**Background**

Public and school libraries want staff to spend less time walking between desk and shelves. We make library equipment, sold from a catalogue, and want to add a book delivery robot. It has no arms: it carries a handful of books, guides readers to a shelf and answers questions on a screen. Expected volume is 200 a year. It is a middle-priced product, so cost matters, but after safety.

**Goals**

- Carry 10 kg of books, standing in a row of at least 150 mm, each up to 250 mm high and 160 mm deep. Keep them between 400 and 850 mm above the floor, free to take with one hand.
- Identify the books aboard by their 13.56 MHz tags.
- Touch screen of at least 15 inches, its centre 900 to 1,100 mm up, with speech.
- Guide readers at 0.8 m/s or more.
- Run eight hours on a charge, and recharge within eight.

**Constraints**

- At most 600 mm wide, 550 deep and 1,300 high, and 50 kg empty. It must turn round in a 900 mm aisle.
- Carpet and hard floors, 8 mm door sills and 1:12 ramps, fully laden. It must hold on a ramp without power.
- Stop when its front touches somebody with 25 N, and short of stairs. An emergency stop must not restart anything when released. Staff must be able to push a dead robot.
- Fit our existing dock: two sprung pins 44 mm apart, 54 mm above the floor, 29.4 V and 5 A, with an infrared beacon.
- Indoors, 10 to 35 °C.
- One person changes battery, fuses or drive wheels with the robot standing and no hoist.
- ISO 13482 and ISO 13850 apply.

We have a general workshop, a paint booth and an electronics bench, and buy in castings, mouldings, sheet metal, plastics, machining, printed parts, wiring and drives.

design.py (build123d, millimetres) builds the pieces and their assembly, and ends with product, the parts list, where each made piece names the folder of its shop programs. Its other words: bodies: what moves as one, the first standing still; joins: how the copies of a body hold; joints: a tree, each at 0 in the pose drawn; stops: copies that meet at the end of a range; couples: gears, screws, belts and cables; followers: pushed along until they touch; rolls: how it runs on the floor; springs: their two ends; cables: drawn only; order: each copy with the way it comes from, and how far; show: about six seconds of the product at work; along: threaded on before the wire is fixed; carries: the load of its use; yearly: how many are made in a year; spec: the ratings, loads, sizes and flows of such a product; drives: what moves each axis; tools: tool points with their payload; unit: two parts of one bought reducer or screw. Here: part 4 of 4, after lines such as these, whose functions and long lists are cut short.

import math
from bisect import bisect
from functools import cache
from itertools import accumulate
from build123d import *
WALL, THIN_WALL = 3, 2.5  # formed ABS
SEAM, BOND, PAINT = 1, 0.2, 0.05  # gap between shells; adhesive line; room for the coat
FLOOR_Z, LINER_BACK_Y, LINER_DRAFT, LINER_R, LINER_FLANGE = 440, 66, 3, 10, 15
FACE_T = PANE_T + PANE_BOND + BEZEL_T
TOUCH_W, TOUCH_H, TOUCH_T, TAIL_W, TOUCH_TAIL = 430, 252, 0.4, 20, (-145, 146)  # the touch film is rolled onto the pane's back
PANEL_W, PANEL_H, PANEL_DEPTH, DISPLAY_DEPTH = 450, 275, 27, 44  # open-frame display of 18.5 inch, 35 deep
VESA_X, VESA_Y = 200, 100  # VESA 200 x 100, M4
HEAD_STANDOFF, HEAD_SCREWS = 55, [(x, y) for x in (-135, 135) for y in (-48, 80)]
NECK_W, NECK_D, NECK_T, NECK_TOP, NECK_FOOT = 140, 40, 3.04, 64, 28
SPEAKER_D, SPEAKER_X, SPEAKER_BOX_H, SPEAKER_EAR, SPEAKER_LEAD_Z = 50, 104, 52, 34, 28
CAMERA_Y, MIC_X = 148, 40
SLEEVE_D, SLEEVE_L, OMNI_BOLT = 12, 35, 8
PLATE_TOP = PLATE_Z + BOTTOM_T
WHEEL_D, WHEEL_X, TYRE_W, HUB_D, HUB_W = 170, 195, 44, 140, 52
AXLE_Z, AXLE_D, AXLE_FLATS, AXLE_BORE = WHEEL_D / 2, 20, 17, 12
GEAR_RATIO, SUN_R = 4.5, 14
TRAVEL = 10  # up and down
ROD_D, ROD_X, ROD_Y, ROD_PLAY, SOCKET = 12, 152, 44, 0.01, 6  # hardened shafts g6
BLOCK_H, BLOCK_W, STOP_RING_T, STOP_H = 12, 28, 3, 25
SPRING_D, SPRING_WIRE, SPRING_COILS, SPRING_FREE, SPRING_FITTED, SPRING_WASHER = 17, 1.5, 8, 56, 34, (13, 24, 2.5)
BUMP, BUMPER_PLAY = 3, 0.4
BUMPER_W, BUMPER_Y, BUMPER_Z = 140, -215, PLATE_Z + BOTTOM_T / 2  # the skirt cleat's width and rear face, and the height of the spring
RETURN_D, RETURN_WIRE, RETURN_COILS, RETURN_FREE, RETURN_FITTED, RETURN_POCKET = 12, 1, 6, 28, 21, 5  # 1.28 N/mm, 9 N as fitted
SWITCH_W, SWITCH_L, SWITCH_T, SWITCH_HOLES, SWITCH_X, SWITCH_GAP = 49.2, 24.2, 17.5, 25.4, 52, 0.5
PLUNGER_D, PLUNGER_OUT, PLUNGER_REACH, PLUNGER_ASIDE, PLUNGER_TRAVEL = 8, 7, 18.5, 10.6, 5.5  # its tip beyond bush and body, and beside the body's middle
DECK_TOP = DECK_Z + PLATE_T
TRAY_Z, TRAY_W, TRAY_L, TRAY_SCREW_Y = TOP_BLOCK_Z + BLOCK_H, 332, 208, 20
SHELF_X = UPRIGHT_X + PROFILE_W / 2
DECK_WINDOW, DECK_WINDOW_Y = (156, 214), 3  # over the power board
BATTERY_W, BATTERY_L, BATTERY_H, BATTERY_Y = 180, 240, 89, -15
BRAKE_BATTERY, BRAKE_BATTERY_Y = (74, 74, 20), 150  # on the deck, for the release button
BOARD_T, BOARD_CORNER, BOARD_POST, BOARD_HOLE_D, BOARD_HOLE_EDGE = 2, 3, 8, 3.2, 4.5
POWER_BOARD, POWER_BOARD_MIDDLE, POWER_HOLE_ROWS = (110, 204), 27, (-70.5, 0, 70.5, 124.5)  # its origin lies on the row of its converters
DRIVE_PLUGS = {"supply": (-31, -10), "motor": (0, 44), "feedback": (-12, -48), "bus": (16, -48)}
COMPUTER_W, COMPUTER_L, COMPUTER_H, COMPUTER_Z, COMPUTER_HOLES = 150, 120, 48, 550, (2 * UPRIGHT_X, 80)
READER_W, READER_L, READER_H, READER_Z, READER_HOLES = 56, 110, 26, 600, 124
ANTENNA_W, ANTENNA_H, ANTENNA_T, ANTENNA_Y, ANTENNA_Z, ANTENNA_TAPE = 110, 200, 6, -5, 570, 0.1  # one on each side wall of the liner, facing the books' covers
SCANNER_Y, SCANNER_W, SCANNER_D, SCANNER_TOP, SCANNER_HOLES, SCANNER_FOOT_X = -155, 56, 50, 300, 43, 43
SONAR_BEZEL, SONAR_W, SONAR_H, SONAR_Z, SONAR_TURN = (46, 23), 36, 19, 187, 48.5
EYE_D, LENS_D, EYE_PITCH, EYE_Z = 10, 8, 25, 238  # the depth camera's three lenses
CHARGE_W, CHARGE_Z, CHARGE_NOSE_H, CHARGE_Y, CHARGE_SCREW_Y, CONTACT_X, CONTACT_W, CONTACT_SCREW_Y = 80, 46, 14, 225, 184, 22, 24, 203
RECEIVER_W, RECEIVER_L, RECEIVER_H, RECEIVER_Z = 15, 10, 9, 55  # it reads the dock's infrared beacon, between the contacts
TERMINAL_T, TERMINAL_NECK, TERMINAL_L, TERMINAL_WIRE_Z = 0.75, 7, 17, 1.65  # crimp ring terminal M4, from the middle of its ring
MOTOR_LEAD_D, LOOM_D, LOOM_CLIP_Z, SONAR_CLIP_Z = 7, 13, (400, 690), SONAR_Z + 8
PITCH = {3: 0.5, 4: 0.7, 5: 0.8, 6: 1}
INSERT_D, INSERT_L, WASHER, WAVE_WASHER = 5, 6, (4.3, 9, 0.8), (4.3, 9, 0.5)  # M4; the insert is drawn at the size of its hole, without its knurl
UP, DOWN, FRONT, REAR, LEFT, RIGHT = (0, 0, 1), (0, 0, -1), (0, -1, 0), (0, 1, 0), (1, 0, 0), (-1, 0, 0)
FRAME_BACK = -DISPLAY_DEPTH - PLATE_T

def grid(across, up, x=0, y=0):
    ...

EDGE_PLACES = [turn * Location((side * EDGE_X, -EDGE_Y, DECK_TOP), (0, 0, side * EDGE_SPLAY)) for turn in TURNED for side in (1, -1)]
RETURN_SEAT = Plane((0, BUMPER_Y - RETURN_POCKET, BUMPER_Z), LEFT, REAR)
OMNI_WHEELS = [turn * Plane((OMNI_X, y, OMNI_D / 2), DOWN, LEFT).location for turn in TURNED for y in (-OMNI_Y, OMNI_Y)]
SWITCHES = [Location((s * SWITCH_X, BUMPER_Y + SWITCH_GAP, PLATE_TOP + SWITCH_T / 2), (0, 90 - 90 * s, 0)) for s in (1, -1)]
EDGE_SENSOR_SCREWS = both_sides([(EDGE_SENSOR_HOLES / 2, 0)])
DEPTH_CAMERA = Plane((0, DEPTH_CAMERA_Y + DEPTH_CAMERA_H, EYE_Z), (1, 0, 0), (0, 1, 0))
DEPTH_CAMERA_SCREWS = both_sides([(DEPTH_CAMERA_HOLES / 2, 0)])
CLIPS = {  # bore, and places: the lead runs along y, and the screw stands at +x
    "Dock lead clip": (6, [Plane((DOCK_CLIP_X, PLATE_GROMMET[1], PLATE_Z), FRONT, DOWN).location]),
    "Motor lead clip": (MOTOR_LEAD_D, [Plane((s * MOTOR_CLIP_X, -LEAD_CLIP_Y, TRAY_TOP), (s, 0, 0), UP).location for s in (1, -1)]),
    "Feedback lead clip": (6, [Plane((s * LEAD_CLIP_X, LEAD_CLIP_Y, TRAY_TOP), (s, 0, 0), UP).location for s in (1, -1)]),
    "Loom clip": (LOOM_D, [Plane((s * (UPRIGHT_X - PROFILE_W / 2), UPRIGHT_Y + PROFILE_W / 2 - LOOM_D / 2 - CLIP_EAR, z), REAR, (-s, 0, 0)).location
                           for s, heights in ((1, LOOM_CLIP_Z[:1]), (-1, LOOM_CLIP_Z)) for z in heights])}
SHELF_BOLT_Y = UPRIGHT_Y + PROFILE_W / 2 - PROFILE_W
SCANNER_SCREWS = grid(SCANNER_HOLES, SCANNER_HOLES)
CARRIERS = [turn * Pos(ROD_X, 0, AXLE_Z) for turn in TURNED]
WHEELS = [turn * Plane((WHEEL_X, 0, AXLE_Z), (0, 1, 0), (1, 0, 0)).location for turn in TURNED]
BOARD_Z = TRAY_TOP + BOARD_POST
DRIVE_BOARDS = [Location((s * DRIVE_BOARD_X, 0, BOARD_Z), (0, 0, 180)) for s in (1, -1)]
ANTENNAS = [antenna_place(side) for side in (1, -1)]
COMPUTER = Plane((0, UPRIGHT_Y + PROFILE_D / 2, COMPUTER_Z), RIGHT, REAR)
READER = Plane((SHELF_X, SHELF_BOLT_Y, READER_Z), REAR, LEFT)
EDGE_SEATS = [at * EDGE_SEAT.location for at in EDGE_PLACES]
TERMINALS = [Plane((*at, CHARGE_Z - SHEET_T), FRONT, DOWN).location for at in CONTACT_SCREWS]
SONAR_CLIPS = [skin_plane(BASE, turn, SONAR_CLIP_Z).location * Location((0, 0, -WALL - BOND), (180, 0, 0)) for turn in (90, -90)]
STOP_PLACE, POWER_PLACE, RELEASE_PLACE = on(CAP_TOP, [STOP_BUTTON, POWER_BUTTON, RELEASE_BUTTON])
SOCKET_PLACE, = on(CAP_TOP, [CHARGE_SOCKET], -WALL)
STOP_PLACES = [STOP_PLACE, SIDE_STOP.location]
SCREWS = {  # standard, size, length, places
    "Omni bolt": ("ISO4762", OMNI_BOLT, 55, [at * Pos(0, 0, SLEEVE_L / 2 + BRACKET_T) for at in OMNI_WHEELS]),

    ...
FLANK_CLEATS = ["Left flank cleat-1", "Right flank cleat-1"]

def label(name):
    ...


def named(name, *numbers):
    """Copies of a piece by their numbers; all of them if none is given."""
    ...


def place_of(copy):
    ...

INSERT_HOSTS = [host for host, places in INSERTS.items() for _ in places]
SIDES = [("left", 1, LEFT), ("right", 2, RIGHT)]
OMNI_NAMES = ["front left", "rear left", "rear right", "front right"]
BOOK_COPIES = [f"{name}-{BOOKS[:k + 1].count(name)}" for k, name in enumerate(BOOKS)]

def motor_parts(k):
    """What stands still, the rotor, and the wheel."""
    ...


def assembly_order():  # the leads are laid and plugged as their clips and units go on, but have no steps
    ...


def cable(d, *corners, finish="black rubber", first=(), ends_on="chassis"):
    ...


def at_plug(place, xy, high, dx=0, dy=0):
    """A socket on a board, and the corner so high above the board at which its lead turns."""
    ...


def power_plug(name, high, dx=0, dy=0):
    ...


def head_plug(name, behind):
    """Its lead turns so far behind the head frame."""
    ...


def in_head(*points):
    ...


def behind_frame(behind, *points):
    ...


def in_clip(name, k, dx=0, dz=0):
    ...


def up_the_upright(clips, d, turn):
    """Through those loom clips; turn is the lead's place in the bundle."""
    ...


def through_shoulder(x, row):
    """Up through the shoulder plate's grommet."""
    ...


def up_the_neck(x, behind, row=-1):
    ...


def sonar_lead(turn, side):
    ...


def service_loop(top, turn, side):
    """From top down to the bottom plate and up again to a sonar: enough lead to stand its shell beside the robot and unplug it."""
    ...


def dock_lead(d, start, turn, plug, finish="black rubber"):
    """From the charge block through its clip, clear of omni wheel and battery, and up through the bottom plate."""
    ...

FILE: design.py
def axle_lead(side, s, d, across, up, held, out, plug):
    """It hangs in a free bow from the hollow axle to its clip; the sign of out says whether that is in front or behind."""
    axle = [(f"{side} carrier", (s * x, across, AXLE_Z + up), (-s, 0, 0)) for x in (WHEEL_X - 9, ROD_X - BLOCK_W / 2)]
    way = math.copysign(1, out)
    corners = [(held.X, held.Y + out, 135), held + Vector(0, out), held - Vector(0, out), (held.X, held.Y - out, plug[1].Z)]
    return cable(d, (s * 114 + across, way * 50, 122 + up), *corners, *plug[::-1], first=axle)


def base_cables():
    socket_y, socket_z, leads = BATTERY_Y + BATTERY_L / 2 + 4, PLATE_TOP + 62, []
    for s, colour in ((-1, "black rubber"), (1, "red rubber")):
        x, crimp = 3.6 * s, (TERMINALS[s > 0] * Pos(TERMINAL_L, 0, TERMINAL_WIRE_Z)).position
        leads += [cable(4, *power_plug("battery", 30, x), (40 + x, 145, BOARD_Z + 30), (x, 145, socket_z), (x, socket_y, socket_z), finish=colour),
                  dock_lead(2.6, [crimp, crimp + Vector(0, -20)], 90 - 90 * s, power_plug("charger", 28 - 2 * s, 2.5 * s), colour)]
        leads += [cable(3.2, *power_plug(f"{side} drive", 28 + 2 * s, 0, 2.5 * s), *at_plug(at, DRIVE_PLUGS["supply"], 28 + 2 * s, 0, 2.5 * s)[::-1], finish=colour)
                  for (side, _, _), at in zip(SIDES, DRIVE_BOARDS)]
    for (side, k, (s, _, _)), at in zip(SIDES, DRIVE_BOARDS):
        turn = s * SONAR_TURN
        leads += [cable(4, *power_plug(f"{side} bus", 36), *at_plug(at, DRIVE_PLUGS["bus"], 36)[::-1], finish="grey plastic"),
                  axle_lead(side, s, MOTOR_LEAD_D, -2.3, 0, in_clip("Motor lead clip", k - 1), -29, at_plug(at, DRIVE_PLUGS["motor"], 44)),
                  axle_lead(side, s, 3.2, 3.1, -1.8, in_clip("Feedback lead clip", k - 1, 1.35), 21, at_plug(at, DRIVE_PLUGS["feedback"], 40)),
                  axle_lead(side, s, 2.6, 3.1, 1.8, in_clip("Feedback lead clip", k - 1, -1.65), 21, power_plug(f"{side} brake", 22)),
                  cable(3, *power_plug(f"{side} sonars", 24), *service_loop((s * 110, -165, BOARD_Z + 24), turn, -s)),
                  cable(3, *sonar_lead(turn, s), *((SONAR_CLIPS[k - 1] * Pos(s * along, 0, z)).position for along, z in ((-105, 26), (-20, 3), (20, 3), (105, 26))),
                        *sonar_lead(180 - turn, -s)[::-1])]
    for k, (at, seat) in enumerate(zip(EDGE_PLACES, EDGE_SEATS), 1):
        beside = [(math.copysign(DECK_WINDOW[0] / 2 + 8, at.position.X), y, DECK_TOP + 8) for y in (-80, 60) if at.position.Y < 0]
        corners = [(seat * Pos(0, y, -5.5)).position for y in (-6.5, -22)] + [(at * Pos(0, 30, 28)).position, *beside]
        leads.append(cable(2.4, *corners, *power_plug(f"edge {k}", Vector(corners[-1]).Z - BOARD_Z)[::-1]))
    for (side, k, _), switch in zip(SIDES, SWITCHES):  # both run back between power board and left drive board
        terminal, bend = ((switch * Pos(-PLUNGER_ASIDE + 18, PLUNGER_REACH + SWITCH_L + y)).position for y in (4, 13))
        lane, plug = POWER_BOARD[0] / 2 + 8 - 2.8 * k, power_plug(f"{side} bumper", 28 + 2 * k)
        corners = [(bend.X, bend.Y, TRAY_Z - 30), (lane, -135, TRAY_Z - 20), (lane, -120, BOARD_Z + 8), (lane, 64, BOARD_Z + 8), (lane, 76, plug[1].Z)]
        leads.append(cable(2.4, terminal, bend, *corners, *plug[::-1]))
    return leads + [
        dock_lead(2.4, [(0, y, RECEIVER_Z) for y in (CHARGE_Y - RECEIVER_L, CHARGE_SCREW_Y - 25)], 90, power_plug("dock receiver", 20)),
        cable(3, *power_plug("front sonar", 28), *service_loop((-48, -165, BOARD_Z + 28), 0, 0), ends_on="bumper"),
        cable(3, *power_plug("rear sonar", 44), (-62, -40, BOARD_Z + 44), *service_loop((-62, 165, BOARD_Z + 44), 180, 0))]


def upper_cables():
    high, port_y, speaker_z = DECK_TOP + 25 - BOARD_Z, COMPUTER.origin.Y + 22, FRAME_BACK - SPEAKER_LEAD_Z
    port = lambda x, way: [(x, port_y, COMPUTER_Z + way * (COMPUTER_L / 2 + out)) for out in (0, 35)]
    to_computer = lambda d, turn, x: [*up_the_upright([0], d, turn), *port(x, -1)[::-1]]
    on_reader = lambda x, y: READER.from_local_coords((x, y, READER_H / 2))
    antenna = lambda k: [(ANTENNAS[k] * Pos(0, ANTENNA_H / 2 + y, ANTENNA_T / 2)).position for y in (25, 0)]
    under_cap = lambda place, end: [(place * Pos(0, 0, -z)).position for z in (68, end)]
    over_reader, behind_liner = antenna(0)[0].Z - READER_Z, LINER_BACK_Y + 11
    return [
        cable(4.5, *power_plug("computer", high), *to_computer(4.5, 0, 10)),
        cable(5, *power_plug("link", high), *to_computer(5, 90, 25), finish="grey plastic"),
        cable(4, DEPTH_CAMERA.origin, (0, -125, EYE_Z), (10, -86, BOARD_Z + 45), (10, -86, BOARD_Z + high), *to_computer(4, 180, 40)),
        cable(3, (0, SCANNER_Y + SCANNER_W / 2, 290), (0, -110, 290), (50, -90, 310), *to_computer(3, 270, 55)),
        cable(4.5, *power_plug("stop button", high), *up_the_upright([1, 2], 4.5, 30), through_shoulder(-3, 1)[0],
              *((STOP_PLACE * Pos(-3, y, -39)).position for y in (-65, -19)), finish="yellow plastic"),
        cable(4.5, *power_plug("side stop button", 360 - BOARD_Z), (-175, -2, 360),  # out through the window in the shelf's leg
              *((STOP_PLACES[1] * Pos(-3, y, -39)).position for y in (-65, -19)), finish="yellow plastic"),
        cable(2.4, (-18, BRAKE_BATTERY_Y - BRAKE_BATTERY[1] / 2, DECK_TOP + 10), *power_plug("brake battery", DECK_TOP + 10 - BOARD_Z)[::-1]),
        cable(4, *power_plug("power button", high), *up_the_upright([1, 2], 4, 102), *through_shoulder(4, 1), (62, 90, 804), *under_cap(POWER_PLACE, 30)),
        cable(4, *power_plug("release button", high), *up_the_upright([1, 2], 4, 318), *through_shoulder(-9, 1), (-62, 90, 804), *under_cap(RELEASE_PLACE, 30)),
        cable(4.5, *power_plug("hand charger", high), *up_the_upright([1, 2], 4.5, 174), *through_shoulder(10, 0), (98, 82, 804), *under_cap(SOCKET_PLACE, 12), finish="red rubber"),
        cable(4.6, *power_plug("head", high), *up_the_upright([1, 2], 4.6, 246), *up_the_neck(-9, 31), *head_plug("loom", 31)[::-1]),
        cable(3.5, *port(-25, 1), *up_the_neck(-3.5, 25), *behind_frame(25, (0, CAMERA_Y - 3)), *in_head((0, CAMERA_Y - 3, -FACE_T - BOND - 6))),
        cable(3, *port(-45, 1), *up_the_neck(-3, 18, -2), *behind_frame(18, (-35, -30), (-45, NECK_TOP + 8), (-112, 104)), *in_head(*((*TOUCH_TAIL, -z) for z in (32, FACE_T + BOND + 4)))),
        cable(5, *port(20, 1), *up_the_neck(2, 20), *behind_frame(20, (8, 0)), *in_head((8, 0, 6 - DISPLAY_DEPTH))),
        cable(3, *port(45, 1), *up_the_neck(8, 28), *head_plug("audio", 28)[::-1]),
        cable(3.5, *head_plug("display", 34), *behind_frame(34, (-22, 15)), *in_head((-22, 15, 6 - DISPLAY_DEPTH))),
        *(cable(2.4, *head_plug(f"{side} speaker", SPEAKER_LEAD_Z), *in_head(*((s * SPEAKER_X, y, speaker_z - z) for y, z in ((70, 0), (17, 0), (17, 15)))))
          for side, _, (s, _, _) in SIDES),
        cable(3.5, on_reader(READER_W / 2, -35), on_reader(port_y - SHELF_BOLT_Y, -35), (COMPUTER_W / 2, port_y, READER_Z - 35)),
        cable(3, *(on_reader(-18, y) for y in (READER_L / 2, over_reader)), *antenna(0)),
        cable(3, *(on_reader(18, y) for y in (READER_L / 2, over_reader + 6)), *((x, behind_liner, READER_Z + over_reader + 6) for x in (SHELF_X + READER_H / 2, -SHELF_X - 5)), *antenna(1))]


# Rails:
#   VBAT       25.2 V, 20 A from the battery, fuse 25 A; charged at 29.4 V, 5 A from the two contacts through a fuse of 7.5 A and a diode,
#              or at 2 A from the socket on the cap through a fuse of 4 A and a diode of its own, so that contacts and socket are both dead
#   SPARE      the battery ahead of every switch and blade fuse, or the brake battery, each through a resettable fuse of 0.75 A and a diode: the release button;
#              the supervisor reports a brake battery that runs low
#   VMOT       VBAT through both stop relays, 20 A in all, 2.5 mm2 to each drive board; a diode leads braking current back to VBAT when the relays are open
#   VSW        VBAT through a fuse of 5 A and the power button, 3.7 A: converters, relay coils, brakes, and the drive boards' own 12, 5 and 3.3 V
#   +12V       3 A from the power board: the computer, whose USB ports feed scanner, depth camera, tag reader, touch controller and camera bar (5 V, 1.4 A in all)
#   +12V_HEAD  3 A from the power board: the display (1.2 A), by way of the head board
#   +5V        3 A from the power board: the head board's amplifier (1.5 A), the supervisor, sonars, edge sensors and dock receiver (0.5 A)
# Each hub motor: the bridge of its drive board, by the motor lead (3 x 1.5 mm2; 12 A rated, 24 A for seconds); Hall sensors and encoder by the feedback lead;
#   its brake (0.25 A) by the brake lead, from the stop buttons' first contacts and a MOSFET on the power board. All three leads come out of the axle.
#   Drive boards and the power board's supervisor take their orders over CAN, by the bus leads and the link lead.
# Release button, by a lead of its own: while it is held, one contact feeds the brakes from SPARE and the other returns them, with the stop pressed, the power off or a fuse blown;
#   the supervisor then keeps the relays open. A pack that has cut itself off is woken by the socket's charger.
# Charge socket, by the red lead: the hand charger's voltage holds the second relay's latch clear, so the relay stays open and the brakes closed until it is unplugged and the start confirmed.
# Bumper switches: a lead each to the supervisor. Their NC contacts open at a touch, or with a broken lead; it then stops the drives, and lets them only back away.
# Stop buttons, by a yellow lead each: the power board puts their first NC contacts in series, and their second ones too.
#   Each of the two chains carries one relay's coil and clears one latch, so either button cuts VMOT and lets the brakes close.
#   Twisting it free starts nothing: the latches need a new edge, which the supervisor gives after the start is confirmed on the screen.
#   It then closes one relay, watches the precharge, and closes the other; a welded contact shows on the way, and stops the start.
# Edge sensors and dock receiver: a lead each to the supervisor, which stops the drives at an edge without the computer, and measures the charge contacts' voltage.
#   On the dock it lets the computer shut down, and keeps +12V and +12V_HEAD off until the pack is full.
# Sonars: RS485, one lead to each shell, and on to the computer by the link lead. Tag antennas: a coaxial lead each to the reader.
# Display: video from the computer. Touch film: its tail to its controller, and a USB lead to the computer. Speakers: the head board, which has the computer's audio lead. There is no fan.
CABLES = base_cables() + upper_cables()


def made(name, material, finish, **more):
    return {name: {"folder": name.lower().replace(" ", "_"), "material": material, "finish": finish, **more}}


def bought(name, what, material, finish, grams, **more):
    return {name: {"bought": what, "material": material, "finish": finish, "grams": grams, **more}}


def threads(size, points, start, end, male=False, pitch=None):
    return [{"male": male, "d": size, "pitch": pitch or PITCH[size], "from": [x, y, start], "to": [x, y, end]} for x, y in points]


HUB_MOTOR = "planetary gearbox hub motor 24 V 200 W, 4.5:1, 15 N m at 150 rpm, spring-applied brake 1 N m on its rotor, 170 mm tyre, Hall sensors and 1024 line encoder, IP54"
OMNI = "omni wheel 75 x 32, two rows of polyurethane rollers, ball bearings on a sleeve 8 x 35, 40 kg"
SWITCH = "snap-action limit switch with sprung plunger, 0.4 to switch, 5.5 of travel, 3 N, gold changeover contact 30 V 0.1 A"
STOP = "emergency stop button 22 mm, 40 mm head, twist release, 2 NC"
POWER = "latching push button switch 19 mm, 36 V 5 A"
RELEASE = "momentary push button switch 19 mm, 2 NO, 36 V 5 A"
INLET = "circular panel socket 16 mm, 2 pins, 125 V, 7 A"
MIDDLE = [(0, 0)]
CLEATS = ["Skirt cleat", "Left flank cleat", "Right flank cleat", "Flank post", "Left leg cleat", "Right leg cleat", "Chest foot", "Chest cleat", "Left side foot", "Right side foot", "Left side cleat", "Right side cleat",
          "Back foot", "Back cleat", "Upper hatch lug", "Lower hatch lug", "Cap post", "Button post", "Face post", "Speaker box", "Left corner post", "Right corner post", "Charge block", "Neck collar"]
PIECES = [
    *(made(name, "ABS", "#8e8b89 paint") for name in ("Front skirt", "Rear skirt")),
    *(made(name, "ABS", "white paint") for name in ("Flank", "Chest", "Left side", "Right side", "Back shell", "Hatch", "Shoulder cap")),
    *(made(name, "ABS", "black plastic") for name in ("Waist band", "Left stripe", "Right stripe", "Liner", "Face bezel", "Left seam strip", "Right seam strip")),
    made("Head shell", "ABS", "black paint"), made("Face pane", "PC", "clear"),
    *(made(name, "PA12", "black plastic") for name in CLEATS),
    *(made(name, "aluminium 6061-T6", "white paint") for name in ("Rail", "Sill bar")),
    *(made(name, "aluminium 6061-T6", "aluminium") for name in ("Wheel carrier", "Axle clamp", "Top block", "Rod foot", "Pillar")),
    *(made(name, "aluminium 5052-H32", "aluminium") for name in ("Tray", "Shoulder plate", "Head frame")),
    *(made(name, "steel DC01", "zinc steel") for name in ("Battery guard", "Battery keeper", "Scanner bracket", "Edge bracket", "Camera holder", "Shelf", "Neck", "Wheel bracket")),
    *(made(name, "FR4", "green") for name in ("Power board", "Drive board", "Head board")),
    made("Bottom plate", "mild steel S235", "black paint"), made("Deck", "aluminium 5052-H32", "black paint"),
    made("Upright", "aluminium 6063-T6", "aluminium"), made("Guide rod", "hardened shaft steel", "steel"), made("Spring", "spring steel", "steel"),
    made("Bumper spring", "spring steel", "steel"), made("Charge contact", "copper", "nickel"), made("Battery pad", "foam", "black foam"),
    bought("Motor axle", HUB_MOTOR, "steel", "steel", 160), bought("Motor stator", HUB_MOTOR, "steel and copper", "copper", 800),
    bought("Motor rotor", HUB_MOTOR, "steel and magnets", "blackened steel", 480), bought("Motor planets", HUB_MOTOR, "steel", "steel", 410),
    bought("Motor brake", HUB_MOTOR, "steel and copper", "blackened steel", 320), bought("Brake disc", HUB_MOTOR, "steel and friction lining", "blackened steel", 20),
    bought("Motor hub", HUB_MOTOR, "aluminium", "aluminium", 860), bought("Motor cover", HUB_MOTOR, "aluminium", "aluminium", 200),
    bought("Motor bearing", HUB_MOTOR, "steel", "steel", 40), bought("Tyre", HUB_MOTOR, "rubber", "black rubber", 540),
    bought("Omni wheel", OMNI, "pa6 and polyurethane", "black plastic", 150), bought("Omni sleeve", OMNI, "steel", "zinc steel", 19),
    bought("Bumper switch", SWITCH, "bakelite", "black plastic", 45), bought("Switch plunger", SWITCH, "stainless steel", "steel", 7),
    bought(label("Leg screw"), "shoulder screw 5 x 6, M4, 12.9", "alloy steel 12.9", "blackened steel", 3.4, threads=threads(4, MIDDLE, -2, -8, True)),
    bought("Guide bush", "linear ball bush 12 x 21 x 57, long, 657 N", "bearing steel", "ground steel", 80),
    bought("Circlip", "shaft circlip DIN 471 21 x 1.2, groove 20 x 1.3", "spring steel", "blackened steel", 1.5, flexible=True),
    bought("Stop ring", "rubber washer 11.5 x 22 x 3", "rubber", "black rubber", 1),
    bought("Bump stop", "rubber bump stop 20 x 25, M6 stud", "rubber", "black rubber", 14, threads=threads(6, MIDDLE, 0, -10, True)),
    bought("Grommet", "rubber grommet for a 36 mm hole, 36 x 28, 5 mm panel", "rubber", "black rubber", 6, flexible=True),
    bought("Small grommet", "rubber grommet for a 12 mm hole, 12 x 8, 6.4 mm panel", "rubber", "black rubber", 1, flexible=True),
    bought("Battery", "lithium-ion battery pack 7S8P, 25.2 V 36 Ah, 20 A, with protection board, thermistor and pull strap", "cells in a case", "blue plastic", 6300),
    bought("Brake battery", "lithium battery pack of 8 CR123A cells, not rechargeable, 24 V 1.4 Ah, with lead and self-adhesive reclosable tape", "cells in a case", "black plastic", 160),
    bought("Computer", "fanless box computer 12 V 25 W with Wi-Fi, inertial sensor, CAN, RS485 and digital lines", "aluminium", "dark grey paint", 1100),
    bought("Tag reader", "RFID reader 13.56 MHz for two antennas, USB, 5 V 2 W", "aluminium", "grey paint", 220),
    bought("Tag antenna", "RFID panel antenna 13.56 MHz, 200 x 110, self-adhesive", "ABS", "white plastic", 130),
    bought("Dock receiver", "infrared beacon receiver with two eyes, 38 kHz, 5 V 0.01 W", "PC", "black plastic", 2),
    bought("Laser scanner", "laser scanner (2D lidar) 12 m, 5 V 1.5 W", "PC", "black plastic", 110, threads=threads(3, SCANNER_SCREWS, 0, -6)),
    bought("Depth camera", "depth camera, USB, 5 V 2 W", "aluminium", "black plastic", 75, threads=threads(3, DEPTH_CAMERA_SCREWS, 0, -6)),
    bought("Sonar", "ultrasonic range sensor with snap-in bezel, RS485, 5 V 0.1 W", "ABS", "#5e5856 plastic", 14),
    bought("Edge sensor", "time-of-flight floor sensor 0.2 to 2 m, 250 Hz, switching output, 5 V 0.35 W", "ABS", "black plastic", 5, threads=threads(3, EDGE_SENSOR_SCREWS, 0, -6)),
    bought("Display", "open-frame display 18.5 inch, 450 x 275 x 35, 12 V 14 W, VESA 200 x 100", "steel and glass", "#34333a plastic", 2600,
           threads=threads(4, grid(VESA_X, VESA_Y), -DISPLAY_DEPTH, 8 - DISPLAY_DEPTH)),
    bought("Touch film", "projected-capacitive touch film 18.5 inch, self-adhesive, for a cover to 6 mm", "PET", "clear", 58),
    bought("Touch controller", "USB controller for a projected-capacitive touch film, 5 V 0.4 W", "FR4", "black plastic", 5),
    bought("Pane tape", "black acrylic foam tape 6 x 0.8, double-sided, 1.4 m", "foam", "black foam", 5),
    bought("Face gasket", "soft open-cell foam tape 6 x 5, self-adhesive, 1.3 m", "foam", "black foam", 2),
    bought("Camera bar", "USB camera module with two microphones, 5 V 1 W", "FR4", "black plastic", 12),
    bought("Speaker", "loudspeaker 50 x 20, 4 ohm, 3 W", "steel", "black plastic", 45),
    bought("Stop button body", STOP, "pa6", "yellow plastic", 14, threads=threads(22, MIDDLE, -13, -0.5, True, 1.5)), bought("Stop button head", STOP, "pa6", "red plastic", 14),
    bought("Stop button nut", STOP, "pa6", "grey plastic", 4, threads=threads(22, MIDDLE, -8, -2, False, 1.5)), bought("Stop button contacts", STOP, "pa6", "grey plastic", 28),
    *(bought(f"{name} button", what, "stainless steel", "steel", 22, threads=threads(19, MIDDLE, -14, 0, True, 1)) for name, what in (("Power", POWER), ("Release", RELEASE))),
    *(bought(f"{name} button nut", what, "brass", "nickel", 3, threads=threads(19, MIDDLE, -WALL - 3, -WALL, False, 1)) for name, what in (("Power", POWER), ("Release", RELEASE))),
    bought("Charge socket", INLET, "zinc alloy, nickel plated", "nickel", 12, threads=threads(16, MIDDLE, 0, 11.5, True, 1)),
    bought("Charge socket nut", INLET, "brass", "nickel", 1.4, threads=threads(16, MIDDLE, WALL, WALL + 2, False, 1)),
    bought("Socket cap", "rubber dust cap for a 16 mm panel socket", "rubber", "black rubber", 1.5),
    *(bought(name, f"hammer nut for profile 20, slot 6, M{size}, steel", "mild steel", "zinc steel", 1, threads=threads(size, MIDDLE, 1.3, -3.1)) for name, size in (("Hammer nut", 5), ("Clip nut", 4))),
    *(bought(name, f"nylon P-clip {bore} mm, 10 wide, M4, black", "pa6", "black plastic", round(0.35 + 0.05 * bore, 2), flexible=True) for name, (bore, _) in CLIPS.items()),
    bought("Sonar lead clip", "self-adhesive cable clip 3 mm, 13 x 13", "pa6", "black plastic", 0.4, flexible=True),
    bought("Ring terminal", "crimp ring terminal M4, red, 0.5-1.5 mm2", "copper, tinned", "tin", 0.6),
    bought("Board standoff", "male-female hexagon standoff M3 x 8 + 6, 5.5 across flats, brass", "brass", "brass", 1.7, threads=threads(3, MIDDLE, -0.75, -6, True) + threads(3, MIDDLE, BOARD_POST, BOARD_POST - 6)),
    bought("Head standoff", "hexagon standoff M4 x 55, female-female, 7 across flats, brass", "brass", "brass", 18, threads=threads(4, MIDDLE, 0, 10) + threads(4, MIDDLE, HEAD_STANDOFF, HEAD_STANDOFF - 10)),
    bought("White book", "library book", "paper", "#e8e2d8 paint", 480, prop=True), bought("Red book", "large library book", "paper", "#b02a48 paint", 560, prop=True),
    bought("Dark red book", "bound library book", "paper", "#64141c paint", 560, prop=True),
    {"Insert": {"bought": f"INSERT M4x{INSERT_L}"}, "Spring washer": {"bought": "ISO7089 M12"}, "Clinch nut": {"bought": "CLINCH M6"}, "Scanner washer": {"bought": "DIN137 M3"},
     "Omni nut": {"bought": f"ISO7040 M{OMNI_BOLT}"}},
    {f"{name} washer": {"bought": "DIN137 M4"} for name in ("Band", "Contact", "Switch")}, {f"{name} washer": {"bought": "ISO7089 M4"} for name in ("Cleat", "Speaker", "Clip")},
    {label(name): {"bought": f"{standard} M{size}x{length}"} for name, (standard, size, length, _) in SCREWS.items()},
]
BONDED = {
    "Front skirt-1": ["Skirt cleat-1", "Left leg cleat-1", "Right leg cleat-1"], **{f"Flank-{k}": [FLANK_CLEATS[k - 1], f"Sonar lead clip-{k}"] for k in (1, 2)},
    "Chest-1": ["Chest foot-1", "Chest cleat-1", "Liner-1"], "Liner-1": named("Tag antenna", 1, 2), "Shoulder cap-1": ["Neck collar-1"],
    **{f"{side} side-1": [f"{side} {name}-1" for name in ("stripe", "seam strip", "side foot", "side cleat")] for side in ("Left", "Right")},
    "Back shell-1": ["Back foot-1", "Upper hatch lug-1", "Lower hatch lug-1"],
    "Face bezel-1": [*named("Face post", 1, 2, 3, 4), "Camera bar-1", "Touch controller-1", "Face gasket-1", "Pane tape-1"], "Face pane-1": ["Pane tape-1", "Touch film-1"],
    "Speaker box-1": ["Speaker-1"], "Speaker box-2": ["Speaker-2"], "Battery guard-1": named("Battery pad"), "Charge block-1": ["Dock receiver-1"],
    "Deck-1": ["Brake battery-1"],
}


def hinge(name, base, moves, at, axis):
    return {"name": name, "type": "hinge", "on": base, "moves": moves, "at": list(at), "axis": list(axis)}


bodies, joints, springs = {"chassis": ["Bottom plate-1"]}, [], []
for side, k, _ in SIDES:
    centre = WHEELS[k - 1].position
    fixed, bodies[f"{side} rotor"], bodies[f"{side} wheel"] = motor_parts(k)
    bodies[f"{side} carrier"] = [f"Wheel carrier-{k}", f"Axle clamp-{k}", *fixed, *named("Circlip", *range(4 * k - 3, 4 * k + 1)),
                                 *(copy for name in ("Axle screw", "Guide bush", "Spring washer") for copy in named(name, 2 * k - 1, 2 * k))]
    joints += [{"name": f"{side} slide", "type": "slide", "on": "chassis", "moves": f"{side} carrier", "at": list(CARRIERS[k - 1].position), "axis": UP, "range": [-TRAVEL, TRAVEL],
                "holds_by": "load"},  # the springs press the tyre on the floor; it goes down only into a dip
               *(hinge(f"{side} {part}", f"{side} carrier", f"{side} {part}", centre, LEFT) for part in ("wheel", "rotor"))]
    for copy in named("Spring", 2 * k - 1, 2 * k):
        seat = place_of(copy).position
        springs.append({"copy": copy, "from": [f"{side} carrier", list(seat)], "to": ["chassis", list(seat + Vector(0, 0, SPRING_FITTED))]})
for k, (name, at) in enumerate(zip(OMNI_NAMES, OMNI_WHEELS), 1):
    bodies[f"{name} omni"] = [f"Omni wheel-{k}"]
    joints.append(hinge(f"{name} omni", "chassis", f"{name} omni", at.position, LEFT))
bodies["bumper"] = ["Front skirt-1", *BONDED["Front skirt-1"], "Sonar-1"]
joints.append({"name": "bumper", "type": "slide", "on": "chassis", "moves": "bumper", "at": [0, BUMPER_Y, BUMPER_Z], "axis": REAR, "range": [0, BUMP]})
springs.append({"copy": "Bumper spring-1", "from": ["bumper", list(RETURN_SEAT.origin)], "to": ["chassis", list(RETURN_SEAT.offset(RETURN_FITTED).origin)]})
for (side, k, _), at in zip(SIDES, SWITCHES):
    bodies[f"{side} plunger"] = [f"Switch plunger-{k}"]
    joints.append({"name": f"{side} plunger", "type": "slide", "on": "chassis", "moves": f"{side} plunger", "at": list(at.position), "axis": REAR, "range": [0, PLUNGER_TRAVEL]})
for k, (name, at) in enumerate(zip(("stop button", "side stop button"), STOP_PLACES), 1):
    bodies[name] = [f"Stop button head-{k}"]
    joints.append({"name": name, "type": "slide", "on": "chassis", "moves": name, "at": list(at.position), "axis": list(-Plane(at).z_dir), "range": [0, 5],
                   "holds_by": [f"Stop button head-{k}", f"Stop button body-{k}"]})

product = {
    "name": "Library book delivery robot",
    "yearly": 200,
    "pieces": {name: entry for piece in PIECES for name, entry in piece.items()},
    "bodies": bodies,
    "joints": joints,
    "joins": [
        *([piece, shell, "glue"] for shell, pieces in BONDED.items() for piece in pieces),
        *([copy, host, "press"] for copy, host in zip(named("Insert"), INSERT_HOSTS)),
        *([copy, f"Guide bush-{k // 2 + 1}", "snap"] for k, copy in enumerate(named("Circlip"))),
        *([copy, ("Shoulder plate-1", "Head frame-1")[k // 4], "press"] for k, copy in enumerate(named("Clinch nut"))),
        *([copy, rod, "press"] for copy, rod in zip(named("Stop ring"), named("Guide rod"))),
        ["Socket cap-1", "Charge socket-1", "press"],
        *([copy, shell, "snap"] for copy, shell in zip(named("Sonar"), ("Front skirt-1", "Flank-1", "Flank-1", "Flank-2", "Flank-2", "Rear skirt-1"))),
        *([copy, "Liner-1", "rests"] for copy in BOOK_COPIES), *([b, a, "rests"] for a, b in zip(BOOK_COPIES, BOOK_COPIES[1:]))],
    "stops": [*({"joint": f"{side} slide", "at": at, "between": pair} for side, k, _ in SIDES
                for at, pair in ((TRAVEL, [f"Wheel carrier-{k}", f"Bump stop-{k}"]), (-TRAVEL, [f"Guide bush-{2 * k - 1}", f"Stop ring-{2 * k - 1}"]))),
              {"joint": "bumper", "at": 0, "between": ["Left leg cleat-1", *named("Leg screw", 1)]}, {"joint": "bumper", "at": BUMP, "between": ["Skirt cleat-1", "Bottom plate-1"]}],
    "followers": [{"joint": f"{side} plunger", "between": [f"Switch plunger-{k}", "Skirt cleat-1"], "toward": -1} for side, k, _ in SIDES],
    "couples": [{"follows": f"{side} rotor", "drive": f"{side} wheel", "ratio": -GEAR_RATIO, "between": [f"Motor rotor-{k}", f"Motor hub-{k}"], "unit": True} for side, k, _ in SIDES],
    "springs": springs,
    # The controller holds the speed to 1 m/s, to 0.8 where its inertial sensor finds a ramp, and to 0.2 backward; the tyres slip at 7 N m. Without power the brakes hold 4.5 N m a wheel, 106 N in all:
    # that keeps the laden robot on a ramp of 10 degrees (97 N), and stops it within 340 on all six wheels.
    "drives": [{"joint": f"{side} wheel", "by": [f"Motor stator-{k}", f"Motor rotor-{k}"], "rated": 15, "peak": 30, "speed": 670, "brake": True} for side, k, _ in SIDES],
    "rolls": {"along": FRONT, "wheels": [*([f"{side} wheel", f"Tyre-{k}"] for side, k, _ in SIDES), *([f"{name} omni", f"Omni wheel-{k}"] for k, name in enumerate(OMNI_NAMES, 1))]},
    "tools": [{"on": "Liner-1", "at": [0, -40, FLOOR_Z], "payload_kg": 10}],
    "carries": [{"on": ["Liner-1"], "newtons": 100}],
    "cables": CABLES,
    "order": assembly_order(),
    "show": [{"move": {"roll": 700}, "seconds": 2.5}, {"move": {"left slide": 8, "right slide": 8}, "seconds": 0.5}, {"move": {"left slide": 0, "right slide": 0}, "seconds": 0.5},
             {"move": {"bumper": BUMP}, "seconds": 0.4}, {"move": {"bumper": 0}, "seconds": 0.4}, {"move": {"roll": 0}, "seconds": 2}],
    "spec": {"grams": 47000, "size": [510, 460, 1175], "volts": 25.2, "watts": 80, "run_hours": 8},
}
